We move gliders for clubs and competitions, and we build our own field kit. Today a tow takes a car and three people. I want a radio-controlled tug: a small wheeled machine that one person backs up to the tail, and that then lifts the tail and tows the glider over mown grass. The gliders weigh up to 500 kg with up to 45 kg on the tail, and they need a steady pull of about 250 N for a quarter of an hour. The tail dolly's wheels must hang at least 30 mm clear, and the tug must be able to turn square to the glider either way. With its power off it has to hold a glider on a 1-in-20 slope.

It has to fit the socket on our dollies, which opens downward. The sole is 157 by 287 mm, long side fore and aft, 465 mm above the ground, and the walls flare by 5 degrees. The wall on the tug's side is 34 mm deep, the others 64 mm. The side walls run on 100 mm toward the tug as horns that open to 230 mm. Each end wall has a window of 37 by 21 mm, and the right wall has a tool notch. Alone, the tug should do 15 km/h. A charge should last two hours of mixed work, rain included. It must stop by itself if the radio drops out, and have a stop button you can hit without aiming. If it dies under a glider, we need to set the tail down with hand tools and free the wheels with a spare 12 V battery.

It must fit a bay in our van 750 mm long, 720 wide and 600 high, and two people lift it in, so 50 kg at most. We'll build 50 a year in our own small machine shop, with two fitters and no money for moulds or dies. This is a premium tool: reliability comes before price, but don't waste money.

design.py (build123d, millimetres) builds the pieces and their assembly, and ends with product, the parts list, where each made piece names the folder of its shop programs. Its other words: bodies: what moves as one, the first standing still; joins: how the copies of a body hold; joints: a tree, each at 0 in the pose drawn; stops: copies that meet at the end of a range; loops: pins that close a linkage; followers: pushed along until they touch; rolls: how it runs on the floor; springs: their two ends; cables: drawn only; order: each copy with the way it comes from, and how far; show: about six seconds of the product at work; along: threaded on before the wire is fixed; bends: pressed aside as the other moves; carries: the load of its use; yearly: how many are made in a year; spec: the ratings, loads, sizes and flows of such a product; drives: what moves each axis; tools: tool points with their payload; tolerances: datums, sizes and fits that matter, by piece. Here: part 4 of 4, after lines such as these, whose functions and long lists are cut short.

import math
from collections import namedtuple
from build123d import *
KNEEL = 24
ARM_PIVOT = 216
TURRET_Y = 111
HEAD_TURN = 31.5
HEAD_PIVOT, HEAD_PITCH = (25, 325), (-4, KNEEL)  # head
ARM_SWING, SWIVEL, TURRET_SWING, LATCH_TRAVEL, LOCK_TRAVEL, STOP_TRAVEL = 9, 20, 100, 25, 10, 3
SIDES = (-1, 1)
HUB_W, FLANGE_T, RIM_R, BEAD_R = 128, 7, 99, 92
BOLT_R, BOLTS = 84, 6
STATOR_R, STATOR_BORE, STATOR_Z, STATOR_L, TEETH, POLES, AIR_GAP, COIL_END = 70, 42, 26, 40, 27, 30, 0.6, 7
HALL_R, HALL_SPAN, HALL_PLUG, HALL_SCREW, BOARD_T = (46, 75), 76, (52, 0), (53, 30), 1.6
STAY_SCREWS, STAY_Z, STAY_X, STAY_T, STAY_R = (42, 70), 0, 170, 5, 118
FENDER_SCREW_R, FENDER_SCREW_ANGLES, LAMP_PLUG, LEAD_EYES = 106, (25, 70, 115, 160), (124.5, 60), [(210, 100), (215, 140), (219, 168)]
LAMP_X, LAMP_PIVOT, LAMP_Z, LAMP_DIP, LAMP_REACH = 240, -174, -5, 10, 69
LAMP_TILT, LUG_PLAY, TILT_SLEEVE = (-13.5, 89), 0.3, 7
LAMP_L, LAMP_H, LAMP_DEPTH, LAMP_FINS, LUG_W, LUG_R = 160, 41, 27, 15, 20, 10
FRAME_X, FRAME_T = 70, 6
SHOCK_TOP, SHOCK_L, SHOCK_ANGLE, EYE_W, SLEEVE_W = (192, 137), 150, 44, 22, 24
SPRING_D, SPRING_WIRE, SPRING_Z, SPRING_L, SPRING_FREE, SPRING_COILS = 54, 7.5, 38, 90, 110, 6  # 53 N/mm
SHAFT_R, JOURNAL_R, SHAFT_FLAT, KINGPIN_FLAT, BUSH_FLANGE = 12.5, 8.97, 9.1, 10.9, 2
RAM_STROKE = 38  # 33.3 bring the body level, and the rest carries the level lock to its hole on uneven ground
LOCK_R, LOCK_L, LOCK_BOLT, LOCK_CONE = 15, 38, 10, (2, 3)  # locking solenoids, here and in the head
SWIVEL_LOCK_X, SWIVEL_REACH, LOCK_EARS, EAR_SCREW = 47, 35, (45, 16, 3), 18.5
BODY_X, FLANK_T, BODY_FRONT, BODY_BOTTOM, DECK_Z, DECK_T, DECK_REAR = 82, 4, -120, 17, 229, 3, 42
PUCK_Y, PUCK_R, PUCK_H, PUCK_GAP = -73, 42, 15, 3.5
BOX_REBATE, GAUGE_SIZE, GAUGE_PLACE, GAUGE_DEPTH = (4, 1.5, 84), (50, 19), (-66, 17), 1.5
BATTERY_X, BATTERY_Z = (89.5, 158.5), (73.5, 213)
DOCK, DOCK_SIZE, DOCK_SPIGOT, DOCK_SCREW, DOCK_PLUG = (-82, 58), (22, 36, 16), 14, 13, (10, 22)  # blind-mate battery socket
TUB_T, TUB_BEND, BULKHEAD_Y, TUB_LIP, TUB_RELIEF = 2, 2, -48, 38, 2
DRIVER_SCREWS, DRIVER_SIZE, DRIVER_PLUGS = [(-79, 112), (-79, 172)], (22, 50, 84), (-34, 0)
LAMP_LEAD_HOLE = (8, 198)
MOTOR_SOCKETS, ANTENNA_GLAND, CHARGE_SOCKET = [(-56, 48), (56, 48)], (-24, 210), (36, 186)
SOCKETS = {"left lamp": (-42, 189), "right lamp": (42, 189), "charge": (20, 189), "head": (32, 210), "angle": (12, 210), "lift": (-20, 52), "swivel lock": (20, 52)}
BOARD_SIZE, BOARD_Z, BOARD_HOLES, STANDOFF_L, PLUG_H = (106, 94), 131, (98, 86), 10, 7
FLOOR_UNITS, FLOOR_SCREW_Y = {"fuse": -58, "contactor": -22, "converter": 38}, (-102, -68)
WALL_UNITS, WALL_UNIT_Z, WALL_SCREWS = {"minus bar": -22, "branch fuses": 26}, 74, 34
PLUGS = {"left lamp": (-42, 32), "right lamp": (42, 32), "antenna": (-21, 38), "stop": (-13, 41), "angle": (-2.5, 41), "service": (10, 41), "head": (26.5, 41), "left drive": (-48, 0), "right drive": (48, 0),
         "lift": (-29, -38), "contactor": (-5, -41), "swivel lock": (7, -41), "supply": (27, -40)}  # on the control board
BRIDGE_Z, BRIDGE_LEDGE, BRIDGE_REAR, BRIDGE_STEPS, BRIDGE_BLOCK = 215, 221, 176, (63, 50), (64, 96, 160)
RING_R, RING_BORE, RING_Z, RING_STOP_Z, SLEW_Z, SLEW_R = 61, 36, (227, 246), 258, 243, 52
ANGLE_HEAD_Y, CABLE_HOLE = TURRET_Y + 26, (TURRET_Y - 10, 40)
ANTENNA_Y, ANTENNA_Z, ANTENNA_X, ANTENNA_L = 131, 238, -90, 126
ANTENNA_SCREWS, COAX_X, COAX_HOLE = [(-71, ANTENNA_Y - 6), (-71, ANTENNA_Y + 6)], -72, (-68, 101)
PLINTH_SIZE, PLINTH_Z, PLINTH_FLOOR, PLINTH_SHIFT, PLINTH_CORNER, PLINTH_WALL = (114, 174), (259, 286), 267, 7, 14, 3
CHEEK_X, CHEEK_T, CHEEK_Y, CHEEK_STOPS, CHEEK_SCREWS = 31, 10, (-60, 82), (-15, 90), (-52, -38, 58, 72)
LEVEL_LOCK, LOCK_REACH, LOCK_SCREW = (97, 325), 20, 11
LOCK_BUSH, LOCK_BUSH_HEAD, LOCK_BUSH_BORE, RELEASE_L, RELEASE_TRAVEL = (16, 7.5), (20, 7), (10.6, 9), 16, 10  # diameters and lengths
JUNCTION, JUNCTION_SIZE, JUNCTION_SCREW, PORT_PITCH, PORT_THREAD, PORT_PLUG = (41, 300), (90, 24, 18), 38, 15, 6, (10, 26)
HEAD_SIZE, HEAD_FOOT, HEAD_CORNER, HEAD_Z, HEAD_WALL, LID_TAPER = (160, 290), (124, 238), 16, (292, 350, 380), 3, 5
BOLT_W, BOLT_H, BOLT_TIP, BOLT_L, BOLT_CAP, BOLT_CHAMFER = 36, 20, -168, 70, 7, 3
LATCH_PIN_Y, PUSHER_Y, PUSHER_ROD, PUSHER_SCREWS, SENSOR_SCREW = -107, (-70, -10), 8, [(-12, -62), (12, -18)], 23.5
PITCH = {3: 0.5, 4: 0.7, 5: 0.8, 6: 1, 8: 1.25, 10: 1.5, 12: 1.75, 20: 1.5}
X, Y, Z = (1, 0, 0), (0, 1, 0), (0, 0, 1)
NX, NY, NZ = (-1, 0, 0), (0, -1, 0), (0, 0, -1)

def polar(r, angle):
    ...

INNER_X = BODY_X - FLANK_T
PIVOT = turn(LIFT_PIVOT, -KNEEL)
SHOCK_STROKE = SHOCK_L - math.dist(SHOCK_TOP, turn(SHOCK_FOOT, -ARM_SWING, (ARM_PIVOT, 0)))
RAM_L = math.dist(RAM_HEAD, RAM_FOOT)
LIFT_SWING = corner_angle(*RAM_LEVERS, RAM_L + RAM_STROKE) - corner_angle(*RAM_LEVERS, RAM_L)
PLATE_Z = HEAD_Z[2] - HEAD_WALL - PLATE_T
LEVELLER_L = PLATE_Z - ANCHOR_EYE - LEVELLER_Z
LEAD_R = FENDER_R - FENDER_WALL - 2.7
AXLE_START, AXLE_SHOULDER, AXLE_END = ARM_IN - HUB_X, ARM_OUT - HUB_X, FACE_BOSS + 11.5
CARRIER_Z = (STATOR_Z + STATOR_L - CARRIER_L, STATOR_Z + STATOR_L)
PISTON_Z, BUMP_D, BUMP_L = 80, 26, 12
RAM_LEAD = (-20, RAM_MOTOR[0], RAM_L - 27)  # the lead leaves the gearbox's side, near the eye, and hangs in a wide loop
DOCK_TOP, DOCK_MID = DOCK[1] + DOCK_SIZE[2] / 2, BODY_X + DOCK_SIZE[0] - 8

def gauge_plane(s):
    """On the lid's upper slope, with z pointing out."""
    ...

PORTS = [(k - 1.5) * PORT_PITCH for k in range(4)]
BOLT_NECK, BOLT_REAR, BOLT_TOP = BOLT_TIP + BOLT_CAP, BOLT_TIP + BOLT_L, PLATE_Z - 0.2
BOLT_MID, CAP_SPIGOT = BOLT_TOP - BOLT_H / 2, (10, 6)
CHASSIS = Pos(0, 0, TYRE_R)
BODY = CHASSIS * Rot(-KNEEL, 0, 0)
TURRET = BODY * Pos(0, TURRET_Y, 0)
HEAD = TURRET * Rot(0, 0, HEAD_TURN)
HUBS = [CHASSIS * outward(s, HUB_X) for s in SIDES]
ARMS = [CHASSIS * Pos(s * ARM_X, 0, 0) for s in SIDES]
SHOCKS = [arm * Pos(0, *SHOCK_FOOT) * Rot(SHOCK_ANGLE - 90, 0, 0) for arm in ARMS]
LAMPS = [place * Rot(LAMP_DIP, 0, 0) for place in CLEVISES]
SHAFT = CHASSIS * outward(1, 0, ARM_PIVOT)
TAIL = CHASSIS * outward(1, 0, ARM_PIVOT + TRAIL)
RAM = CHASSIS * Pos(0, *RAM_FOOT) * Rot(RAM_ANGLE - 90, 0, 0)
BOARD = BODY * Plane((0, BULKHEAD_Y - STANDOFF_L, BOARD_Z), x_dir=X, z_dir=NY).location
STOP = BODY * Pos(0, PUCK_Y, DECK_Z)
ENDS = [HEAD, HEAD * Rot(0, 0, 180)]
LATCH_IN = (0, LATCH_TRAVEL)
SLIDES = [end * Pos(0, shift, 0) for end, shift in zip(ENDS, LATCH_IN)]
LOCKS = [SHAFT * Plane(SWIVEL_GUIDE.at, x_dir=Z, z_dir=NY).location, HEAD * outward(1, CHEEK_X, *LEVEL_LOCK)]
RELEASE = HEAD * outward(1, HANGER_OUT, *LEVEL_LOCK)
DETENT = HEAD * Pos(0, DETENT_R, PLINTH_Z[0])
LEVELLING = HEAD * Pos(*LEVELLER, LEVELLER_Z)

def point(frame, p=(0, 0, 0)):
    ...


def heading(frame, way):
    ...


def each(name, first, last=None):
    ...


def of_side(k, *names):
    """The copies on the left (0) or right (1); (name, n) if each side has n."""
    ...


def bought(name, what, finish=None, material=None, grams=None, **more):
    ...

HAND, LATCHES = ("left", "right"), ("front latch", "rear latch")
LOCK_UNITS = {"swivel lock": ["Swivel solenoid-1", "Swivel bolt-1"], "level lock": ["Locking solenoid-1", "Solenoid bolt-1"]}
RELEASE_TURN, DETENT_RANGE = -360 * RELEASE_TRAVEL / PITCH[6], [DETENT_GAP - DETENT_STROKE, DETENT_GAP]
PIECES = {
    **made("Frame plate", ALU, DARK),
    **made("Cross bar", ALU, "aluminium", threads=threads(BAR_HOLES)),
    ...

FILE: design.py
for name, size in {
    "Cross bar screw": "ISO7380 M6x20", "Clevis screw": "ISO4762 M5x16", "Clevis clip": "DIN6799 6", "Kingpin": "ISO2338 8x60", "Knuckle screw": "ISO10642 M4x16", "Retainer screw": "ISO7380 M3x8",
    "Axle cap screw": "ISO4762 M8x25", "Foot screw": "ISO7380 M6x16", "Eye bolt": "ISO4762 M10x45", "Stay screw": "ISO7380 M6x55", "Fender screw with thread lock": "ISO7380 M4x8", "Lamp clevis screw": "ISO7380 M8x20",
    "Tilt screw": "ISO7380 M6x40", "Tilt nut": "ISO7040 M6", "Brake screw": "ISO4762 M4x40", "Hall board screw with thread lock": "ISO7380 M3x6", "Hub bolt": "ISO4762 M5x120", "Clinch nut": "CLINCH M4", "Flank screw": "ISO10642 M4x10",
    "Bridge screw": "ISO10642 M5x12", "Bridge dowel": "ISO2338 6x12", "Pivot clip": "DIN6799 10", "Insert": "INSERT M4x8", "Cover screw with thread lock": "ISO4762 M4x12", "Floor screw with thread lock": "ISO7380 M4x8", "Standoff": "STANDOFF M3x10",
    "Bulkhead screw with thread lock": "ISO7380 M4x8", "Battery socket screw with thread lock": "ISO7380 M3x10", "Swivel lock screw": "ISO4762 M3x10", "Level lock screw": "ISO10642 M3x16",
    "Board screw": "ISO7380 M3x8", "Turret screw": "ISO10642 M6x40", "Angle sensor screw": "ISO10642 M3x16", "Antenna insert": "INSERT M3x4",
    "Antenna screw": "ISO10642 M3x12", "Plinth screw": "ISO4762 M6x20", "Stop screw": "ISO4762 M8x20", "Stop screw nut": "ISO7040 M8", "Cheek screw": "ISO10642 M5x20", "Hanger screw": "ISO10642 M4x16",
    "Junction box screw with thread lock": "ISO10642 M4x16", "Shell screw with thread lock": "ISO10642 M4x12", "Guide screw": "ISO4762 M4x30", "Latch pin": "ISO2338 4x16",
    "Plate screw with thread lock": "ISO7380 M3x8", "Lid screw": "ISO10642 M3x8", "Quadrant screw": "ISO10642 M4x20", "Release screw with locking patch": f"ISO4762 M6x{RELEASE_L}",
}.items():
    PIECES |= bought(name, size) if size.startswith(("INSERT", "CLINCH", "STANDOFF")) else bought(name, size, "stainless steel", "stainless steel 304")

BODIES = {
    "frame": [*each("Frame plate", 2), "Cross bar-1", "Rear shaft-1", "Shock rod-1"],
    "knuckle": ["Knuckle-1", "Kingpin-1", *each("Tail bearing inner ring", 2), "Inner retainer-1", *each("Knuckle screw", 3), "Swivel quadrant-1", *each("Quadrant screw", 2)],
    "tail wheel": ["Tail rim-1", "Tail tyre-1", *each("Tail bearing outer ring", 2), "Outer retainer-1", *each("Retainer screw", 6)],
    "body": ["Flank left-1", "Flank right-1", "Tub-1", *each("Clinch nut", 10), *each("Flank screw", 16), *each("Bridge screw", 4), *each("Bridge dowel", 4), *each("Lamp grommet", 2), "Pivot pin-1", *each("Pivot clip", 2),
             *each("Battery socket", 2), *each("Battery socket screw with thread lock", 4), *each("Box stud with thread lock", 8), *each("Box catch", 2), *each("Battery plug", 2), *each("Charge gauge", 2),
             "Deck-1", *each("Insert", 16), "Nose-1", *each("Cover screw with thread lock", 12), "Side box left-1", "Side box right-1", "Box lid left-1", "Box lid right-1", *each("Battery pad", 2), *each("Battery", 2),
             *each("Motor controller", 2), "Fuse-1", "Contactor-1", "Converter-1", *each("Floor screw with thread lock", 6), "Minus bar-1", "Branch fuses-1", *each("Bulkhead screw with thread lock", 4), *each("Standoff", 4), "Control board-1", "Radio relay-1", *each("Board screw", 4),
             *each("Motor socket", 2), *each("Motor plug", 2), *each("Small socket", len(SOCKETS)), *each("Small plug", len(SOCKETS)), *each("Socket nut M12", len(SOCKETS)), "Antenna gland-1", "Lock nut M12-1",
             "Charge socket-1", *each("Lock nut M16", 3), "Stop switch-1", "Stop switch nut-1", "Bridge-1", "Turret ring-1", *each("Turret screw", 6), "Slewing outer ring-1",
             "Angle sensor-1", *each("Angle sensor screw", 2), "Antenna block-1", *each("Antenna insert", 2), *each("Antenna screw", 2), "Antenna-1", "Actuator clevis-2", *each("Clevis screw", 3, 4), "Clevis pin-2", "Clevis clip-2"],
    "turret": ["Plinth-1", "Plinth grommet-1", "Slewing inner ring-1", "Angle magnet-1", "Stop screw-1", "Stop screw nut-1", *each("Plinth screw", 6), *each("Head cheek", 2), *each("Cheek screw", 8), *each("Pivot bush", 3, 4), "Locking solenoid-1",
               *each("Level lock screw", 2), "Junction box-1", *each("Junction box screw with thread lock", 2), *each("Junction plug", len(PORTS)), "Detent-1", "Spring anchor-1"],
    "head": ["Load plate-1", "Lock bush-1", "Spring anchor-2", *each("Head hanger", 2), *each("Hanger screw", 8), "Head pin-1", *each("Pivot clip", 3, 4), "Head shell-1", *each("Insert", 17, 20), *each("Shell screw with thread lock", 4), *each("Latch guide", 2),
             *each("Guide screw", 8), *each("Latch actuator", 2), "Socket sensor-1", *each("Plate screw with thread lock", 6), "Head lid-1", *each("Lid screw", 8)],
    **{latch: of_side(k, "Latch bolt", "Latch cap", "Latch pin", "Latch actuator rod") for k, latch in enumerate(LATCHES)},
    **{lock: [bolt] for lock, (_, bolt) in LOCK_UNITS.items()},
    "release screw": ["Release screw with locking patch-1"],
    "detent": ["Detent ball-1"],
    "stop button": ["Stop button-1", "Stop switch plunger-1"],
    "actuator": ["Lift actuator-1"],
    "actuator rod": ["Lift actuator rod-1"],
}
JOINTS = [
    {"name": "lift", "type": "hinge", "on": "frame", "moves": "body", "at": point(CHASSIS, (0, *PIVOT)), "axis": X, "range": [0, round(LIFT_SWING, 2)]},
    {"name": "actuator eye", "type": "hinge", "on": "body", "moves": "actuator", "at": point(RAM, (0, 0, RAM_L)), "axis": X},
    {"name": "lift ram", "type": "slide", "on": "actuator", "moves": "actuator rod", "at": point(RAM), "axis": heading(RAM, NZ), "range": [0, RAM_STROKE]},
    {"name": "turret", "type": "hinge", "on": "body", "moves": "turret", "at": point(TURRET, (0, 0, SLEW_Z + 7)), "axis": heading(BODY, Z), "range": [-TURRET_SWING - HEAD_TURN, TURRET_SWING - HEAD_TURN],
     "holds_by": ["Slewing outer ring-1", "Slewing inner ring-1"]},
    {"name": "head pitch", "type": "hinge", "on": "turret", "moves": "head", "at": point(HEAD, (0, *HEAD_PIVOT)), "axis": heading(HEAD, X), "range": list(HEAD_PITCH), "after": {"level lock": LOCK_TRAVEL},
     "holds_by": ["Solenoid bolt-1", "Lock bush-1"]},
    {"name": "release screw", "type": "screw", "on": "head", "moves": "release screw", "at": point(RELEASE), "axis": heading(RELEASE, Z), "pitch": PITCH[6], "range": [RELEASE_TURN, 0], "after": {"level lock": LOCK_TRAVEL}},
    {"name": "detent", "type": "slide", "on": "turret", "moves": "detent", "at": point(DETENT), "axis": heading(DETENT, Z), "range": DETENT_RANGE},
    *[{"name": latch, "type": "slide", "on": "head", "moves": latch, "at": point(end, (0, LATCH_PIN_Y, BOLT_MID)), "axis": heading(end, Y), "range": [-shift, LATCH_TRAVEL - shift]} for latch, end, shift in zip(LATCHES, SLIDES, LATCH_IN)],
    *[{"name": lock, "type": "slide", "on": host, "moves": lock, "at": point(place), "axis": heading(place, NZ), "range": [0, LOCK_TRAVEL]} for lock, host, place in zip(LOCK_UNITS, ("frame", "turret"), LOCKS)],
    {"name": "stop button", "type": "slide", "on": "body", "moves": "stop button", "at": point(STOP), "axis": heading(BODY, NZ), "range": [0, STOP_TRAVEL], "holds_by": ["Stop switch-1", "Stop switch plunger-1"]},
    # The third wheel runs on the ground only without a glider and during the lift. It is locked straight but for forward turns, so it cannot flop over in reverse.
    # In turns tighter than 0.6 m it scrubs under the tug's own 90 N, which takes 14 of the drives' 76 N m about the upright.
    # Against a kerb those 76 N m put 29 N m on the kingpin: 620 N on the bolt, between shaft and quadrant, and 500 N on a quadrant screw.
    {"name": "tail swivel", "type": "hinge", "on": "frame", "moves": "knuckle", "at": point(SHAFT), "axis": Z, "range": [-SWIVEL, SWIVEL], "after": {"swivel lock": LOCK_TRAVEL}, "holds_by": ["Swivel bolt-1", "Swivel quadrant-1"]},
    {"name": "tail wheel", "type": "hinge", "on": "knuckle", "moves": "tail wheel", "at": point(TAIL), "axis": X},
]
LOOPS = [{"between": ["actuator rod", "frame"], "at": point(RAM), "axis": X}]
STOPS = [
    *[{"joint": "lift ram", "at": at_end, "between": ["Lift actuator rod-1", "Lift actuator-1"]} for at_end in JOINTS[2]["range"]],
    *[{"joint": "turret", "at": at_end, "between": ["Stop screw-1", "Turret ring-1"]} for at_end in JOINTS[3]["range"]],
    *[{"joint": "head pitch", "at": at_end, "between": ["Load plate-1", "Head cheek-2"]} for at_end in HEAD_PITCH],
    *[{"joint": latch, "at": at_end - LATCH_IN[k], "between": of_side(k, "Latch actuator rod", "Latch actuator")} for k, latch in enumerate(LATCHES) for at_end in (0, LATCH_TRAVEL)],
    *[{"joint": lock, "at": at_end, "between": unit[::-1]} for lock, unit in LOCK_UNITS.items() for at_end in (0, LOCK_TRAVEL)],
    {"joint": "release screw", "at": RELEASE_TURN, "between": ["Release screw with locking patch-1", "Lock bush-1"]},
    *[{"joint": "detent", "at": at_end, "between": ["Detent ball-1", "Detent-1"]} for at_end in DETENT_RANGE],
    *[{"joint": "stop button", "at": at_end, "between": ["Stop switch plunger-1", "Stop switch-1"]} for at_end in (0, STOP_TRAVEL)],
    *[{"joint": "tail swivel", "at": s * SWIVEL, "between": ["Knuckle-1", "Rear shaft-1"]} for s in SIDES],
]
SPRINGS = [{"copy": "Levelling spring-1", "from": ["turret", point(LEVELLING)], "to": ["head", point(LEVELLING, (0, 0, LEVELLER_L))]}]
# The ram's 2000 N (2500 at peak) and 4 mm/s act on a lever of 86 mm when kneeling, 72 mm when level and 69 mm at the top; the ratings are for 80 mm
# "brake" on the lift is the ram's self-locking screw
DRIVES = [
    {"joint": "lift", "by": ["Lift actuator-1", "Lift actuator rod-1"], "rated": 160, "peak": 200, "speed": 2.9, "brake": True},
    *[{"joint": latch, "by": of_side(k, "Latch actuator", "Latch actuator rod"), "rated": 30, "peak": 42, "speed": 13} for k, latch in enumerate(LATCHES)],
    *[{"joint": lock, "by": unit, "rated": 6, "peak": 10, "speed": 90} for lock, unit in LOCK_UNITS.items()],
]
# The hubs' outer bearing rings go in with retaining compound, which keeps them from creeping in a warm hub. A hub is closed on a press that holds axle and wheel in line against the magnets, over two guide studs in the bolt holes
# Screws and nuts with no lock of their own go in with medium thread lock; the axle caps' screws are tightened to 12 N m
# Nose and box lids only lap their seats: they shed rain but are not tight, so the boards are varnished and the packs sealed
# The hubs' spigots and bolt heads, and the seams of deck and tub but for the two slots that drain its floor, are bedded in sealant
# "glue" on the radio relay is solder
JOINS = [
    ["Kingpin-1", "Knuckle-1", "press"], ["Tail tyre-1", "Tail rim-1", "press"], ["Angle magnet-1", "Slewing inner ring-1", "glue"], ["Antenna-1", "Antenna block-1", "glue"], ["Radio relay-1", "Control board-1", "glue"], ["Lock bush-1", "Head hanger-2", "press"],
    *[[copy, host, "press"] for name, count, host in (("Kingpin bush", 2, "Rear shaft-1"), ("Tail bearing outer ring", 2, "Tail rim-1"), ("Clinch nut", 10, "Tub-1"), ("Standoff", 4, "Tub-1"),
                                                     ("Insert", 6, "Deck-1"), ("Bridge dowel", 4, "Bridge-1"), ("Antenna insert", 2, "Antenna block-1")) for copy in each(name, count)],
    *[[insert, "Head shell-1", "press"] for insert in each("Insert", 17, 20)],
    *[join for n in (1, 2) for join in ([f"Latch pin-{n}", f"Latch bolt-{n}", "press"], [f"Latch cap-{n}", f"Latch bolt-{n}", "glue"], [f"Pivot bush-{n + 2}", f"Head cheek-{n}", "press"])],
]
for k, hand in enumerate(HAND):
    arm, wheel, damper, rod, n = f"{hand} arm", f"{hand} wheel", f"{hand} damper", f"{hand} damper rod", k + 1
    BODIES[arm] = [*of_side(k, "Arm", ("Arm bush", 2), "Axle cap", ("Axle cap screw", 4), "Shock foot", ("Foot screw", 2), "Eye bolt", "Stay block", "Fender stay", ("Stay screw", 2), ("Fender screw with thread lock", 4), "Lamp clevis",
                            "Lamp clevis sleeve", "Lamp clevis washer", "Lamp clevis screw", "Lamp plug", "Lamp plug nut", "Tilt screw", "Tilt sleeve", "Tilt nut", "Wheel axle", "Axle grommet", "Key", "Stator carrier", "Stator", "Stator winding", "Hall board", "Parking brake", ("Brake screw", 3),
                            ("Hall board screw with thread lock", 2), "Cover bearing inner ring", "Axle circlip", "Face bearing inner ring", "Wave washer"), f"Fender {hand}-1", f"Eye sleeve-{k + 3}"]
    BODIES[wheel] = of_side(k, "Wheel face", "Hub barrel", "Hub cover", "Tyre", "Magnet ring", "Brake rotor", "Cover bearing outer ring", "Cover circlip", "Face bearing outer ring", "Shaft seal", ("Hub bolt", BOLTS))
    BODIES[f"{hand} lamp"] = of_side(k, "Lamp", "Lamp reflector", "Lamp lens")
    BODIES[damper], BODIES[rod] = [f"Damper-{n}", f"Spring seat-{2 * n}"], [f"Damper rod-{n}", f"Bump rubber-{n}", f"Spring seat-{2 * n - 1}"]
    JOINTS += [
        {"name": arm, "type": "hinge", "on": "frame", "moves": arm, "at": point(ARMS[k], (0, ARM_PIVOT, 0)), "axis": NX, "range": [0, ARM_SWING]},
        {"name": wheel, "type": "hinge", "on": arm, "moves": wheel, "at": point(HUBS[k], (0, 0, HUB_W / 2)), "axis": X},
        {"name": f"{hand} lamp tilt", "type": "hinge", "on": arm, "moves": f"{hand} lamp", "at": point(LAMPS[k]), "axis": X, "range": [end - LAMP_DIP for end in LAMP_TILT], "holds_by": of_side(k, "Lamp", "Lamp clevis")},
        {"name": f"{damper} eye", "type": "hinge", "on": "frame", "moves": damper, "at": point(SHOCKS[k], (0, 0, SHOCK_L)), "axis": X},
        {"name": rod, "type": "slide", "on": damper, "moves": rod, "at": point(SHOCKS[k], (0, 0, PISTON_Z)), "axis": heading(SHOCKS[k], Z), "range": [0, round(SHOCK_STROKE, 2)]},
    ]
    LOOPS.append({"between": [rod, arm], "at": point(SHOCKS[k]), "axis": X})
    STOPS += [{"joint": arm, "at": at_end, "between": of_side(k, "Damper rod", "Damper")} for at_end in (0, ARM_SWING)]
    SPRINGS.append({"copy": f"Coil spring-{n}", "from": [rod, point(SHOCKS[k], (0, 0, SPRING_Z))], "to": [damper, point(SHOCKS[k], (0, 0, SPRING_Z + SPRING_L))]})
    # 19 N m is the rating for a tow of 15 minutes, with 100 W of loss; above 250 rpm the controller holds 500 W, and the thermistor cuts a hot motor back. The top speed is for running alone.
    DRIVES.append({"joint": wheel, "by": of_side(k, "Stator", "Magnet ring"), "rated": 19, "peak": 35, "speed": 2610, "brake": True})
    JOINS += [[*of_side(k, a, b), how] for a, b, how in (
        ("Pivot bush", "Frame plate", "press"), ("Stator carrier", "Wheel axle", "press"), ("Key", "Wheel axle", "press"), ("Axle grommet", "Wheel axle", "press"), ("Stator", "Stator carrier", "glue"),
        ("Cover bearing inner ring", "Wheel axle", "press"), ("Cover bearing outer ring", "Hub cover", "press"), ("Face bearing outer ring", "Wheel face", "press"),
        ("Lamp lens", "Lamp", "glue"), ("Shaft seal", "Hub cover", "press"), ("Magnet ring", "Hub barrel", "glue"), ("Tyre", "Hub barrel", "press"))]
    JOINS += [*[[bush, f"Arm-{n}", "press"] for bush in of_side(k, ("Arm bush", 2))], *[[insert, f"Side box {hand}-1", "press"] for insert in (*each("Insert", 7 + 4 * k, 10 + 4 * k), f"Insert-{15 + k}")],
              [f"Battery pad-{n}", f"Box lid {hand}-1", "glue"], [f"Charge gauge-{n}", f"Box lid {hand}-1", "glue"], [f"Battery plug-{n}", f"Side box {hand}-1", "glue"]]


def put(names, frame=None, way=None, travel=60):
    step = {"put": [names] if isinstance(names, str) else names}
    return step if frame is None else {**step, "from": heading(frame, way), "travel": travel}


def group(name, *steps):
    return {"group": name, "steps": list(steps)}


def plug_in(names, below):
    """Up behind the bulkhead, and forward into the socket."""
    return {"put": names, "path": [heading(BODY, (0, 8, 0)), heading(BODY, (0, 0, -below))]}


def wheel_steps(k):
    hub, hand = HUBS[k], HAND[k]
    one = lambda *names: of_side(k, *names)
    return [
        group(f"{hand} stator", put(one("Wheel axle")), put(one("Axle grommet"), hub, NZ, 20), put(one("Key"), hub, Y, 20), put(one("Stator carrier"), hub, Z, 90), put(one("Stator", "Stator winding"), hub, Z, 90), put(one("Hall board"), hub, NZ, 140),
              put(one(("Hall board screw with thread lock", 2)), hub, NZ, 20), put(one("Parking brake", "Brake rotor"), hub, Z, 60), put(one(("Brake screw", 3)), hub, NZ, 180), put(one("Wave washer"), hub, Z, 30)),
        group(f"{hand} cover", put(one("Hub cover")), put(one("Cover bearing outer ring", "Cover bearing inner ring"), hub, Z, 30), put(one("Cover circlip"), hub, Z, 20)),
        group(f"{hand} motor", put(f"@{hand} stator"), put(f"@{hand} cover", hub, NZ, 120), put(one("Axle circlip"), hub, NZ, 100), put(one("Shaft seal"), hub, NZ, 100)),
        group(f"{hand} wheel", put(one("Wheel face")), put(one("Face bearing outer ring", "Face bearing inner ring"), hub, NZ, 30), put(one("Hub barrel"), hub, NZ, 40), put(one("Magnet ring"), hub, NZ, 70), put(one("Tyre"), hub, NZ, 130),
              put(f"@{hand} motor", hub, NZ, 120), put(one(("Hub bolt", BOLTS)), hub, NZ, 230)),
    ]


def arm_steps(k):
    hub, hand, shock = HUBS[k], HAND[k], SHOCKS[k]
    one = lambda *names: of_side(k, *names)
    return [
        group(f"{hand} coil-over", put(one("Damper", "Damper rod", "Bump rubber")), put(f"Spring seat-{2 * k + 2}", shock, NZ, 150), put(one("Coil spring"), shock, NZ, 145), put(f"Spring seat-{2 * k + 1}", shock, NZ, 60), put([f"Eye sleeve-{k + 1}", f"Eye sleeve-{k + 3}"], hub, Z, 45)),
        group(f"{hand} arm", put(one("Arm")), put(f"Arm bush-{2 * k + 1}", CHASSIS, NX, 25), put(f"Arm bush-{2 * k + 2}", CHASSIS, X, 25), put(one("Shock foot"), CHASSIS, Z, 20), put(one(("Foot screw", 2)), CHASSIS, Z, 45),
              put(f"@{hand} coil-over", shock, Z, 60), put(one("Eye bolt"), hub, Z, 50)),
        put(one("Shock spacer"), hub, Z, 100), put(f"@{hand} arm", hub, Z, 100), put(one("Bullet nut", "Dome nut"), hub, Z, 40),
        group(f"{hand} fender", put(f"Fender {hand}-1"), put(one("Fender stay"), hub, NZ, 20), put(one(("Fender screw with thread lock", 4)), hub, Z, 160), put(one("Lamp plug"), hub, NZ, 20),
              put(one("Lamp plug nut"), hub, Z, 60), put(one("Lamp clevis sleeve"), BODY, NY, 20), put(one("Lamp clevis"), BODY, NY, 20), put(one("Lamp clevis washer"), BODY, Y, 20), put(one("Lamp clevis screw"), BODY, Y, 60),
              put(one("Lamp", "Lamp reflector", "Lamp lens"), BODY, NY, 40), put(one("Tilt screw"), CHASSIS, NX, 90), put(one("Tilt sleeve"), CHASSIS, X, 90), put(one("Tilt nut"), CHASSIS, X, 90)),
        put(one("Stay block"), hub, Z, 60), put(f"@{hand} fender", hub, Z, 60), put(one(("Stay screw", 2)), hub, Z, 200),
        *wheel_steps(k), put(f"@{hand} wheel", CHASSIS, NZ, 200), put(one("Axle cap"), CHASSIS, NZ, 120), put(one(("Axle cap screw", 4)), CHASSIS, NZ, 140),
    ]


def flank_group(k):
    hub = HUBS[k]
    return group(f"{HAND[k]} flank", put(f"Flank {HAND[k]}-1"), put(of_side(k, "Battery socket", "Lamp grommet", ("Box stud with thread lock", 4)), hub, Z, 20),
                 put(of_side(k, ("Battery socket screw with thread lock", 2), "Motor controller"), hub, NZ, 20), put(each("Flank screw", 8 * k + 7, 8 * k + 8), hub, Z, 20),
                 *[put("Charge socket-1", hub, Z, 20), put("Lock nut M16-3", hub, NZ, 20)] * k)


def box_steps(k):
    hub, hand, s = HUBS[k], HAND[k], SIDES[k]
    return [
        group(f"{hand} lid", put(f"Box lid {hand}-1"), put(of_side(k, "Battery pad"), hub, NZ, 40), put(of_side(k, "Charge gauge"), BODY * gauge_plane(s).location, Z, 10)),
        group(f"{hand} battery", put(f"Side box {hand}-1"), put(each("Insert", 7 + 4 * k, 10 + 4 * k), hub, Z, 15), put(f"Insert-{15 + k}", hub, NZ, 15), put(of_side(k, "Battery plug"), BODY, NZ, 25),
              put(of_side(k, "Battery"), hub, Z, 100), put(f"@{hand} lid", hub, Z, 60), put(each("Cover screw with thread lock", 5 + 4 * k, 8 + 4 * k), hub, Z, 50)),
        {"put": [f"@{hand} battery"], "path": [heading(BODY, (0, 0, 100)), heading(BODY, (0, -180, 0))]},
        {"put": of_side(k, "Box catch"), "path": [[-13 * s, 0, 0], heading(BODY, (0, 0, 50))]},
    ]


def latch_steps(k):
    end, latch = ENDS[k], LATCHES[k]
    return [
        group(latch, put(of_side(k, "Latch bolt")), put(of_side(k, "Latch cap"), end, NY, 15), put(of_side(k, "Latch actuator", "Latch actuator rod"), end, Y, 25), put(of_side(k, "Latch pin"), end, Z, 25)),
        put(f"@{latch}", end, NZ, 70), put(of_side(k, "Latch guide"), end, NZ, 70), put(of_side(k, ("Guide screw", 4), ("Plate screw with thread lock", 2)), end, NZ, 70),
    ]

HEAD_STEPS = [
    group("left cheek", put("Head cheek-1"), put("Pivot bush-3", HEAD, NX, 15)),
    group("right cheek", put("Head cheek-2"), put("Pivot bush-4", HEAD, X, 15), put(LOCK_UNITS["level lock"], HEAD, NX, 25), put(each("Level lock screw", 2), HEAD, X, 25)),
    group("plinth", put("Plinth-1"), put("Stop screw-1", HEAD, NZ, 25), put(["Stop screw nut-1", "Plinth grommet-1", "Spring anchor-1"], HEAD, Z, 30), put(["Detent-1", "Detent ball-1"], HEAD, Z, 35),
          put(["@left cheek", "@right cheek"], HEAD, Z, 30), put(each("Cheek screw", 8), HEAD, NZ, 25)),
    group("right hanger", put("Head hanger-2"), put("Lock bush-1", HEAD, X, 15)),
    group("load plate", put("Load plate-1"), put("Spring anchor-2", HEAD, NZ, 15), *latch_steps(0), *latch_steps(1), put("Socket sensor-1", HEAD, NZ, 35), put(each("Plate screw with thread lock", 5, 6), HEAD, NZ, 35),
          put(["Head hanger-1", "@right hanger"], HEAD, NZ, 30), put(each("Hanger screw", 8), HEAD, Z, 20)),
    group("shell", put("Head shell-1"), put(each("Insert", 17, 20), HEAD, Z, 15)),
    group("head", put(["Slewing outer ring-1", "Slewing inner ring-1"]), put("Angle magnet-1", HEAD, NZ, 15), put("@plinth", HEAD, Z, 20), put(each("Plinth screw", 6), HEAD, Z, 130),
          put("Junction box-1", HEAD, Z, 100), put(each("Junction box screw with thread lock", 2), HEAD, NX, 30), put("Levelling spring-1", HEAD, Z, 110),
          {**put("@load plate", HEAD, Z, 100), "aside": {"Solenoid bolt-1": heading(HEAD, (-LOCK_TRAVEL, 0, 0))}}, put("Head pin-1", HEAD, X, 120), put(each("Pivot clip", 3, 4), HEAD, NZ, 12),
          {"put": each("Junction plug", len(PORTS)), "path": [heading(HEAD, (8, 0, 0)), heading(HEAD, (0, 130, 0))]},
          put("@shell", HEAD, NZ, 140), put(each("Shell screw with thread lock", 4), HEAD, Z, 20), put("Release screw with locking patch-1", HEAD, X, 30), put("Head lid-1", HEAD, Z, 40), put(each("Lid screw", 8), HEAD, Z, 20)),
]
ORDER = [
    put("Cross bar-1"), put("Actuator clevis-1", CHASSIS, Z, 20), put(each("Clevis screw", 2), CHASSIS, Z, 45),
    put("Frame plate-1", CHASSIS, NX, 20), put(each("Cross bar screw", 2), CHASSIS, NX, 30),
    group("tail wheel", put("Tail rim-1"), put(["Tail bearing outer ring-1", "Tail bearing inner ring-1"], TAIL, Z, 40), put(["Tail bearing outer ring-2", "Tail bearing inner ring-2"], TAIL, Z, 40),
          put("Outer retainer-1", TAIL, Z, 25), put(each("Retainer screw", 6), TAIL, Z, 30), put("Tail tyre-1", TAIL, Z, 60)),
    group("retainer", put("Inner retainer-1"), put("Swivel quadrant-1", TAIL, Z, 15), put(each("Quadrant screw", 2), TAIL, NZ, 25)),
    group("rear shaft", put("Rear shaft-1"), put("Kingpin bush-1", CHASSIS, NZ, 20), put("Kingpin bush-2", CHASSIS, Z, 20), put("Knuckle-1", TAIL, NZ, 180), put("Kingpin-1", CHASSIS, Z, 80),
          put("@tail wheel", TAIL, Z, 200), put("@retainer", TAIL, Z, 160), put(each("Knuckle screw", 3), TAIL, Z, 170), put(LOCK_UNITS["swivel lock"], CHASSIS, Z, 45), put(each("Swivel lock screw", 2), CHASSIS, Z, 55)),
    put("@rear shaft", CHASSIS, X, 260), put("Shock rod-1", CHASSIS, X, 310),
    put("Frame plate-2", CHASSIS, X, 160), put(each("Cross bar screw", 3, 4), CHASSIS, X, 110),
    put(["Pivot bush-1", "Arm spacer-1"], CHASSIS, NX, 100), put(["Pivot bush-2", "Arm spacer-2"], CHASSIS, X, 100),
    group("control board", put("Control board-1"), put("Radio relay-1", BOARD, Z, 20)),
    group("tub", put("Tub-1"), *[{"put": of_side(k, ("Clinch nut", 4)), "path": [[-15 * s, 0, 0], heading(BODY, (0, 0, 220))]} for k, s in enumerate(SIDES)], put(each("Clinch nut", 9, 10), BODY, Y, 15), put(each("Standoff", 4), BODY, Y, 35),
          put([*each("Motor socket", 2), *each("Small socket", len(SOCKETS))], BODY, NY, 30), put([*each("Lock nut M16", 2), *each("Socket nut M12", len(SOCKETS)), "Antenna gland-1"], BODY, Y, 35), put("Lock nut M12-1", BODY, NY, 30),
          put(["Fuse-1", "Contactor-1", "Converter-1"], BODY, Z, 220), put(each("Floor screw with thread lock", 6), BODY, NZ, 20), put(["Minus bar-1", "Branch fuses-1"], BODY, NY, 80),
          put(each("Bulkhead screw with thread lock", 4), BODY, Y, 35), put("@control board", BODY, NY, 70), put(each("Board screw", 4), BODY, NY, 75)),
    group("deck", put("Deck-1"), put(each("Insert", 2), BODY, NX, 20), put(each("Insert", 3, 4), BODY, X, 20), put(each("Insert", 5, 6), BODY, NY, 20), put(["Stop switch-1", "Stop switch plunger-1"], BODY, Z, 50),
          put("Stop switch nut-1", BODY, NZ, 50), put("Stop button-1", BODY, Z, 20)),
    *HEAD_STEPS,
    group("antenna", put("Antenna block-1"), put(each("Antenna insert", 2), BODY, NZ, 10), put("Antenna-1", BODY, NX, 20)),
    group("bridge", put("Bridge-1"), put("Angle sensor-1", BODY, Z, 20), put(each("Angle sensor screw", 2), BODY, NZ, 25), put("Turret ring-1", BODY, Z, 30), put("@antenna", BODY, Z, 40), put(each("Antenna screw", 2), BODY, NZ, 25),
          put("@head", BODY, Z, 30), put(each("Turret screw", 6), BODY, NZ, 50), put("Actuator clevis-2", BODY, NZ, 20), put(each("Clevis screw", 3, 4), BODY, NZ, 45),
          put(["Lift actuator-1", "Lift actuator rod-1"], RAM, NZ, 40), put("Clevis pin-2", BODY, NX, 110), put("Clevis clip-2", BODY, NY, 30)),
    flank_group(0), flank_group(1),
    group("body", put("@tub"), put("@left flank", BODY, NX, 40), put(each("Flank screw", 4), BODY, NX, 20), put("@deck", BODY, Z, 60), put(each("Flank screw", 5, 6), BODY, NX, 20), put("@bridge", BODY, Y, 120),
          put([*each("Bridge screw", 2), *each("Bridge dowel", 2)], BODY, NX, 25), put("@right flank", BODY, X, 40), put([*each("Flank screw", 9, 14), *each("Bridge screw", 3, 4), *each("Bridge dowel", 3, 4)], BODY, X, 25),
          plug_in(each("Small plug", len(SOCKETS) - 2), 220)),
    put("@body", BODY, Z, 260), put("Pivot pin-1", CHASSIS, X, 260), put("Pivot clip-1", BODY, Y, 40), put("Pivot clip-2", BODY, NY, 40),
    put("Clevis pin-1", CHASSIS, NX, 190), put("Clevis clip-1", CHASSIS, NY, 30),
    *arm_steps(0), *arm_steps(1), plug_in([*each("Motor plug", 2), *each("Small plug", len(SOCKETS) - 1, len(SOCKETS))], 70),
    put("Nose-1", BODY, NY, 40), put(each("Cover screw with thread lock", 4), BODY, NY, 40), *box_steps(0), *box_steps(1),
]


def run(body, frame, *stations):
    """Stations of a cable on one body, each (x, y, z, heading) in a frame."""
    return [[body, point(frame, p[:3]), heading(frame, Vector(p[3]).normalized())] for p in stations]


def cable(d, colour, *runs):
    return {"d": d, "finish": f"{colour} rubber", "through": [station for stations in runs for station in stations]}


def plug(name, way=Y, height=PLUG_H):
    return PLUGS[name][0], BULKHEAD_Y - STANDOFF_L - BOARD_T - height, BOARD_Z + PLUGS[name][1], way


def to_plug(place, length=30):
    """A cable's end in its plug behind the bulkhead."""
    return place[0], BULKHEAD_Y + length, place[1], NY


def from_socket(place):
    """The start of that socket's pigtail, inside."""
    return place[0], BULKHEAD_Y - TUB_T - 6, place[1], NY


def stud(unit, y, height, way, x=0):
    return FLOOR_UNITS[unit] + x, sum(FLOOR_SCREW_Y) / 2 + y, BODY_BOTTOM + TUB_T + height, way


def terminal(unit, x, height, way, z=0):
    return WALL_UNITS[unit] + x, BULKHEAD_Y - TUB_T - height, WALL_UNIT_Z + z, way


def from_battery(s, z, across):
    """Out of a battery's socket; the right one's lead goes on across the body."""
    return [(x, DOCK[0], DOCK[1] + z, (-s, 0, 0)) for x in (s * (INNER_X - 1), *[across] * (s > 0))]


def to_port(k, lean):
    """A lead's turn down along the right cheek, and its end in a plug of the junction box."""
    x, y, z = JUNCTION_SIZE[2] + PORT_PLUG[1] - CHEEK_X, JUNCTION[0] + PORTS[k], JUNCTION[1]
    return (x + 11, y - 11 * lean, z + 11, (0, lean, -1)), (x, y, z, NX)


def on_fender(s, x, angle, drift):
    return s * x, *polar(LEAD_R, angle), (s * drift, *polar(1, angle + 90))


DRIVER_Y, DRIVER_Z, DRIVER_FACE = DRIVER_SCREWS[0][0], (DRIVER_SCREWS[0][1] + DRIVER_SCREWS[1][1]) / 2, INNER_X - DRIVER_SIZE[0] - 3
CABLES = [
    cable(5, "red", run("body", BODY, stud("fuse", 15, 18, Z), (-40, -73, 66, X), stud("contactor", 10, 38, NZ))),
    cable(4, "red", run("body", BODY, stud("contactor", 10, 38, Z), (-7, -77, 72, X), terminal("branch fuses", -17, 11, Y))),
    cable(3, "red", run("body", BODY, terminal("branch fuses", 19, 11, NY, -5), stud("converter", 4, 21, NZ, 7))),
    cable(3, "black", run("body", BODY, terminal("minus bar", 12, 16, NY), (6, -84, 64, (1, -0.2, -1)), stud("converter", 0, 21, NZ, -21))),
    cable(2.5, "black", run("body", BODY, (5, PUCK_Y, DECK_Z - 42, NZ), (10, -110, 130, NZ), (24, -110, 76, (0.3, 0, -1)), stud("converter", -16, 21, NZ))),
    cable(3, "red", run("body", BODY, stud("converter", 4, 21, Z, -12), (26, -81, 80, Z), plug("supply"))),
    cable(2.5, "black", run("body", BODY, stud("contactor", 0, 32, Z, 12), (-4, -82, 80, Z), plug("contactor"))),
    cable(5, "black", run("body", BODY, (BODY_X - 10, *CHARGE_SOCKET, NX), (46, 16, 189, (-0.6, -1, 0)), to_plug(SOCKETS["charge"]))),
    cable(3, "red", run("body", BODY, from_socket(SOCKETS["charge"]), (26, -96, 160, NZ), (36, -90, 96, NZ), terminal("branch fuses", 14, 11, Y, -1))),
    cable(3, "black", run("body", BODY, from_socket(SOCKETS["charge"]), (16, -98, 160, NZ), (0, -94, 100, (-0.3, 0, -1)), terminal("minus bar", 12, 16, Y, -2))),
    cable(3, "grey", run("body", BODY, from_socket(SOCKETS["charge"]), (17, -80, 182, NZ), plug("service"))),
    cable(3, "black", run("body", BODY, (0, PUCK_Y, DECK_Z - 42, NZ), (-4, -78, 176, (-0.6, -0.5, -1)), plug("stop"))),
    cable(4, "black", run("actuator", RAM, (*RAM_LEAD, NX)), run("body", BODY, (-53, 24, 136, (-0.2, 0.2, -1)), (-37, 20, 75, (0.6, -0.5, -1)), to_plug(SOCKETS["lift"]))),
    cable(4, "black", run("body", BODY, from_socket(SOCKETS["lift"]), (-8, -74, 62, (0.3, -0.5, 1)), (-18, -86, 82, (-0.5, 0, 1)), plug("lift"))),
    cable(3, "black", run("frame", CHASSIS, (SWIVEL_LOCK_X, ARM_PIVOT - LOCK_R, KINGPIN_FLAT + LOCK_L - 10, NY), (FRAME_X - 5, 150, 36, (0.1, -1, -0.1)), (FRAME_X - 6, 96, 34, (-0.2, -1, 0)), (36, 44, 44, (-0.5, -1, 0.2))),
          run("body", BODY, to_plug(SOCKETS["swivel lock"]))),
    cable(3, "black", run("body", BODY, from_socket(SOCKETS["swivel lock"]), (4, -72, 60, (-0.3, -0.6, 1)), (5, -82, 80, Z), plug("swivel lock"))),
    cable(3, "#b09a48", run("body", BODY, (ANTENNA_X + 9, ANTENNA_Y, ANTENNA_Z, X), (COAX_X, ANTENNA_Y - 9, ANTENNA_Z, NY), (COAX_X, ANTENNA_Y - 13, ANTENNA_Z, NY), (*COAX_HOLE, DECK_Z, NZ), (*COAX_HOLE, BRIDGE_Z + 2, NZ),
                              (-58, 99, 208, (1, -0.4, 0)), (-44, 60, 208, NY), (-40, 30, 209, (0.3, -1, 0)), to_plug(ANTENNA_GLAND, 26), from_socket(ANTENNA_GLAND), (-24, -80, 190, NZ), plug("antenna", height=2))),
    cable(3, "grey", run("body", BODY, (0, ANGLE_HEAD_Y - 5, 234, NY), (6, 118, 233, (0.4, -1, -0.3)), (11, 104, 218, NZ), (24, 90, 205, (1, -1, 0)), (41, 56, 204, NY), (30, 14, 208, (-0.7, -1, 0)), to_plug(SOCKETS["angle"]))),
    cable(3, "grey", run("body", BODY, from_socket(SOCKETS["angle"]), (16, -76, 196, (0, -0.5, -1)), (10, -84, 178, (-0.7, 0, -1)), plug("angle"))),
    cable(5, "black", run("turret", HEAD, (JUNCTION_SIZE[2] / 2 - CHEEK_X, JUNCTION[0] - JUNCTION_SIZE[0] / 2, JUNCTION[1], NY), (-4, -24, 304, X), (12, -6, 300, (0, 1, -0.6)), (2, 4, PLINTH_FLOOR + 8, (-0.2, -0.1, -1))),
          run("body", BODY, (0, TURRET_Y - 4, 236, (0, -0.3, -1)), (0, 96, 216, (0, -0.3, -1)), (18, 80, 202, (1, -0.5, 0)), (46, 50, 208, NY), to_plug(SOCKETS["head"]))),
    cable(4, "black", run("body", BODY, from_socket(SOCKETS["head"]), (31, -84, 190, NZ), plug("head"))),
    cable(2.5, "black", run("head", HEAD, (0, sum(PUSHER_Y) / 2, BOLT_TOP - BOLT_H, NZ)), run("turret", HEAD, (10, -12, 320, (0.5, 1, 0)), *to_port(0, 1))),
    cable(2.5, "black", run("head", HEAD, (0, 0, PLATE_Z - 9, NZ)), run("turret", HEAD, (12, 24, 340, (0.6, 1, -0.3)), *to_port(1, -0.4))),
    cable(2.5, "black", run("head", HEAD, (0, -sum(PUSHER_Y) / 2, BOLT_TOP - BOLT_H, NZ)), run("turret", HEAD, *to_port(2, 0))),
    cable(2.5, "black", run("turret", HEAD, (CHEEK_X - LOCK_L, *LEVEL_LOCK, NX), (-21, 81, 324, NY), (0, 65, 323, X), *to_port(3, 0))),
]
for k, (s, hand) in enumerate(zip(SIDES, HAND)):
    arm, hall, motor, lamp = f"{hand} arm", STATOR_Z - COIL_END - BOARD_T, MOTOR_SOCKETS[k], SOCKETS[f"{hand} lamp"]
    (plug_y, plug_z), (lead_y, lead_z), inner, gauge = polar(*LAMP_PLUG), LAMP_LEAD_HOLE, STAY_X + STAY_T, gauge_plane(s)
    CABLES += [
        cable(8, "black", run(arm, HUBS[k], (0, HALL_R[0] + 2, hall - 4, (0, -1, 0.2)), (0, 24, hall + 1, NY), (0, 0, hall - 24, NZ), (0, 0, AXLE_START, NZ)),
              run("body", BODY, (s * 56, 26, 4, (-s * 0.5, 1, 0.5)), (s * 50, 36, 32, (0, -0.2, 1)), (motor[0], 6, motor[1], NY), to_plug(motor, 34))),
        cable(8, "black", run("body", BODY, from_socket(motor), (s * 62, DRIVER_Y, 76, Z), (s * 64, DRIVER_Y, DRIVER_Z - 48, Z))),
        cable(3, "red", run(arm, HUBS[k], (5, HALL_R[0] + 2, hall - 4, (0.2, -1, 0)), (12, 29, hall + 6, (0.2, -0.5, 1)), (*polar(29, 60), CARRIER_Z[0], Z), (*polar(29, 60), CARRIER_Z[1], Z))),
        cable(5, "red", run("body", BODY, (s * (DOCK_MID + 7), DOCK[0], 70, (s, 0, 0)), (s * (DOCK_MID + 20), DOCK[0], 67, (s, 0, 0)), (s * (DOCK_MID + 36), DOCK[0], BATTERY_Z[0], (s, 0, 0.8)))),
        cable(1.5, "grey", run("body", BODY, *[(*(gauge.origin - gauge.z_dir * depth), -gauge.z_dir) for depth in (GAUGE_DEPTH, 7)])),
        cable(5, "red", run("body", BODY, *from_battery(s, -2.7, -36), *[(-62, -92, 52, (0.3, -0.6, -1))] * (s < 0), stud("fuse", -15, 18, NZ, 2 * s))),
        cable(5, "black", run("body", BODY, *from_battery(s, 2.7, 0), terminal("minus bar", -12 + 2 * s, 16, Y))),
        cable(5, "black", run("body", BODY, terminal("minus bar", 2 * s, 16, NY), *([(6, -86, 80, (1, 0, 0.3))] if k else [(-30, -84, 90, (-0.3, 0, 1))]), (s * DRIVER_FACE, DRIVER_Y + 5, DRIVER_Z + DRIVER_PLUGS[0], (s, 0, 0)))),
        cable(5, "red", run("body", BODY, stud("contactor", -10, 38, Z, 2 * s), (s * 34, -92, DRIVER_Z + DRIVER_PLUGS[0] - 19, (0.4 * k, 0, 1)), (s * DRIVER_FACE, DRIVER_Y - 5, DRIVER_Z + DRIVER_PLUGS[0], (s, 0, 0)))),
        cable(3, "grey", run("body", BODY, (s * DRIVER_FACE, DRIVER_Y, DRIVER_Z + DRIVER_PLUGS[1], (-s, 0, 0)), (s * 42, -86, 130, NZ), plug(f"{hand} drive"))),
        cable(3, "red", run("body", BODY, from_socket(lamp), (s * 45, -82, 175, NZ), plug(f"{hand} lamp"))),
        cable(5, "#b02018", run("body", BODY, (*to_plug(lamp)[:3], Y), (s * 50, 0, 193, (s * 0.9, 1, 0.2)),
                                (s * (INNER_X - 4), lead_y, lead_z, (s, 0, 0)), (s * (BODY_X + 3), lead_y, lead_z, (s, 0, 0)), (s * 126, 2, 216, (s, 0, 0)), (s * 152, 10, 186, (s * 0.2, 0.3, -1))),
              run(arm, BODY, (s * 150, 38, 116, (-s * 0.1, 0.6, -1)), (s * (inner - 12), plug_y, plug_z, (s, 0, 0)))),
        cable(3, "black", run(arm, BODY, (s * (inner + 7), plug_y, plug_z, (s, 0, 0)), *[on_fender(s, x, angle, drift) for x, angle, drift in ((207, 80, 0.2), (*LEAD_EYES[0], 0), (212.5, 120, 0.1), (*LEAD_EYES[1], 0), (217, 154, 0.12), (*LEAD_EYES[2], 0))],
                              (s * 219, -LEAD_R + 0.5, -16, NZ), (s * 216, -LEAD_R - 12, -30, NY)), run(f"{hand} lamp", LAMPS[k], (-s * 27, -16, -14, NY), (-s * 27, LAMP_DEPTH - LAMP_REACH, -12, NY))),
    ]

product = {
    "name": "Radio-controlled glider tug, a wheeled outdoor robot dolly",
    "yearly": 50,
    "pieces": PIECES,
    "bodies": BODIES,
    "joins": JOINS,
    "joints": JOINTS,
    "loops": LOOPS,
    "stops": STOPS,
    "springs": SPRINGS,
    "followers": [{"joint": "detent", "between": ["Detent ball-1", "Turret ring-1"], "toward": -1}],
    "bends": [of_side(k, "Bump rubber", "Damper") for k in range(2)],
    "drives": DRIVES,
    # The head sits in a funnelled socket on the glider's tail dolly, which is not part of the tug. Its sole is 157 x 287, 1 mm a side over the lid's top, and its walls have the lid's taper
    # The front wall is 34 deep, with a lead-in of 4. Rear and side walls are 64 deep, the right one notched at the release screw, and the side walls run on 100 ahead as horns that open to 230. Each end wall has a window of 37 x 21
    # To couple, the tug backs in kneeling, with the turret in its detent, the bolts in, and the head unlocked and sprung level. The lid passes 3 to 20 mm under the front wall, and stops at the rear one.
    # The horns catch it 35 mm and 6 degrees out of line: they steer the tug about its drive axle, and overcome the detent's 2 N m.
    # The wheels go on pressing back with 40 N, and so follow the pin's 35 mm of forward swing, while the body rises. The head tilts 9 degrees at most before the sole levels it; the socket sensor answers, and the bolts run out.
    # The lift raises the head 88 mm to level, and can go 3.8 degrees past it, or 15 mm at the third wheel. The level lock drops in on the way through, and its switch stops the ram.
    # That pull puts 220 N m on the level lock, 185 N m on the slewing ring and 700 N on one bolt. The springs give 122 to 247 N m an arm; it asks 91 (111 at peak torque), so the arms stay on their stops and the dolly hangs 43 mm up, less the tyres' squash.
    # To set down, the tug turns until the detent drops in. The ram runs out with the lock's solenoid on: the load on the bolt passes through nothing as the third wheel takes its share, and the bolt comes out.
    # Without power, a hexagon key on the ram's hand drive sets the third wheel down. Ten turns of the release screw, in the head's right wall, jack the level lock out, and the hand drive then lets the tail down.
    # The bolts are pushed in through the socket's windows, and 12 V on the charge socket's second pair frees the brakes.
    "tools": [{"on": "Head lid-1", "at": point(HEAD, (0, 0, HEAD_Z[2])), "payload_kg": 45}],
    "rolls": {"along": NY, "wheels": [["left wheel", "Tyre-1"], ["right wheel", "Tyre-2"], ["tail wheel", "Tail tyre-1"]]},
    "carries": [{"on": ["Head lid-1"], "newtons": 441}],
    # 48 V plus: two packs of 7 Ah, each with its own 30 A fuse and gauge, dock in parallel; 40 A fuse, contactor, the two motor controllers (4 mm2). Converter and charge socket hang on 5 A branch fuses (1 mm2).
    # 48 V minus: packs, controllers, converter and charge socket return to the minus bar. All other cables hold both poles. With both side boxes lifted off, the tug is dead.
    # 12 V: converter, 15 A, to the control board (2.5 mm2), which has a fuse for each lamp, the lift, the stop circuit and the head. 3.3 V: the board's regulator, 0.1 A. 5 V for the Hall boards: the motor controllers.
    # Hub motors (15 A at rated torque, 28 A at peak): one cable each with three phases of 2 mm2, Hall and thermistor lines and the brake's three leads, to its controller; throttle, direction, speed and brake go on to the board.
    # Brakes (0.9 A each), contactor (0.25 A) and lift relays: switches on the board, fed through the stop switch's first contact, so the stop button drops the drives and sets the brakes.
    # Its second contact enables the converter: pulled up, the button switches the tug on.
    # The radio relay is in series with the first contact. It closes with the first valid radio frame after switching on. A timer chip, fed straight from the receiver, opens it half a second after the last one, whatever the software does.
    # A latch then holds it open until the pressed button cuts the converter, which clears the latch. The service lead's 12 V reaches the brakes past this relay.
    # Alone, the tug tips at 0.3 g, so the drives ramp at 0.2 g and the brakes set with their first stage, 2 x 5 N m or 0.2 g. A store of 0.66 F holds the second off for 4.8 seconds; a stop from top speed takes 3.
    # The controller reads the store, and keeps to walking pace for the 10 seconds that it takes to charge.
    # Under a glider the "coupled" line switches the store out, charged or not, and both stages set at once: 2 x 20 N m hold 322 N.
    # Lift actuator (4 A) and its potentiometer: the board's two relays and an analogue input. Lamps (1.5 A each) and locking solenoids (0.5 A each): low-side switches.
    # Head: one cable to the junction box, for the latch actuators (0.25 A each, one servo line), the level lock, the socket sensor, and a line through the switches of both latches and the lock, which says "coupled".
    # Angle sensor: analogue input, by which the controller stops steering short of the turret's stops. Antenna: coaxial lead to the radio module.
    # Service lead from the charge socket: the packs' voltage, which the board reads and sends to the handset, and the outside 12 V for the brakes.
    # The dowel holes are reamed through flank and bridge once the two are screwed together
    "tolerances": {"together": [["Flank left", "Bridge"], ["Flank right", "Bridge"]]},
    "cables": CABLES,
    "order": ORDER,
    "show": [
        {"move": {"turret": -HEAD_TURN, "level lock": LOCK_TRAVEL, "front latch": LATCH_TRAVEL}, "seconds": 0.6},
        {"move": {"roll": -250, "head pitch": KNEEL}, "seconds": 1},
        {"move": {"roll": -285, "lift": 11, "head pitch": KNEEL - 11}, "seconds": 0.6},
        {"move": {"front latch": 0, "rear latch": -LATCH_TRAVEL}, "seconds": 0.4},
        {"move": {"lift": KNEEL, "head pitch": 0}, "seconds": 0.7},
        {"light": True, "move": {"level lock": 0, "swivel lock": LOCK_TRAVEL}, "seconds": 0.4},
        {"move": {"roll": 150, "turret": 45, "tail swivel": 12}, "seconds": 1.3},
        {"move": {"roll": 500, "turret": -HEAD_TURN - 30, "tail swivel": -12}, "seconds": 1.3},
    ],
    "spec": {"grams": 38000, "volts": 48, "watts": 300, "run_hours": 2, "use": "outdoor", "loads": [{"joint": "head pitch", "newton_metres": 220}, {"joint": "turret", "newton_metres": 76}]},
}
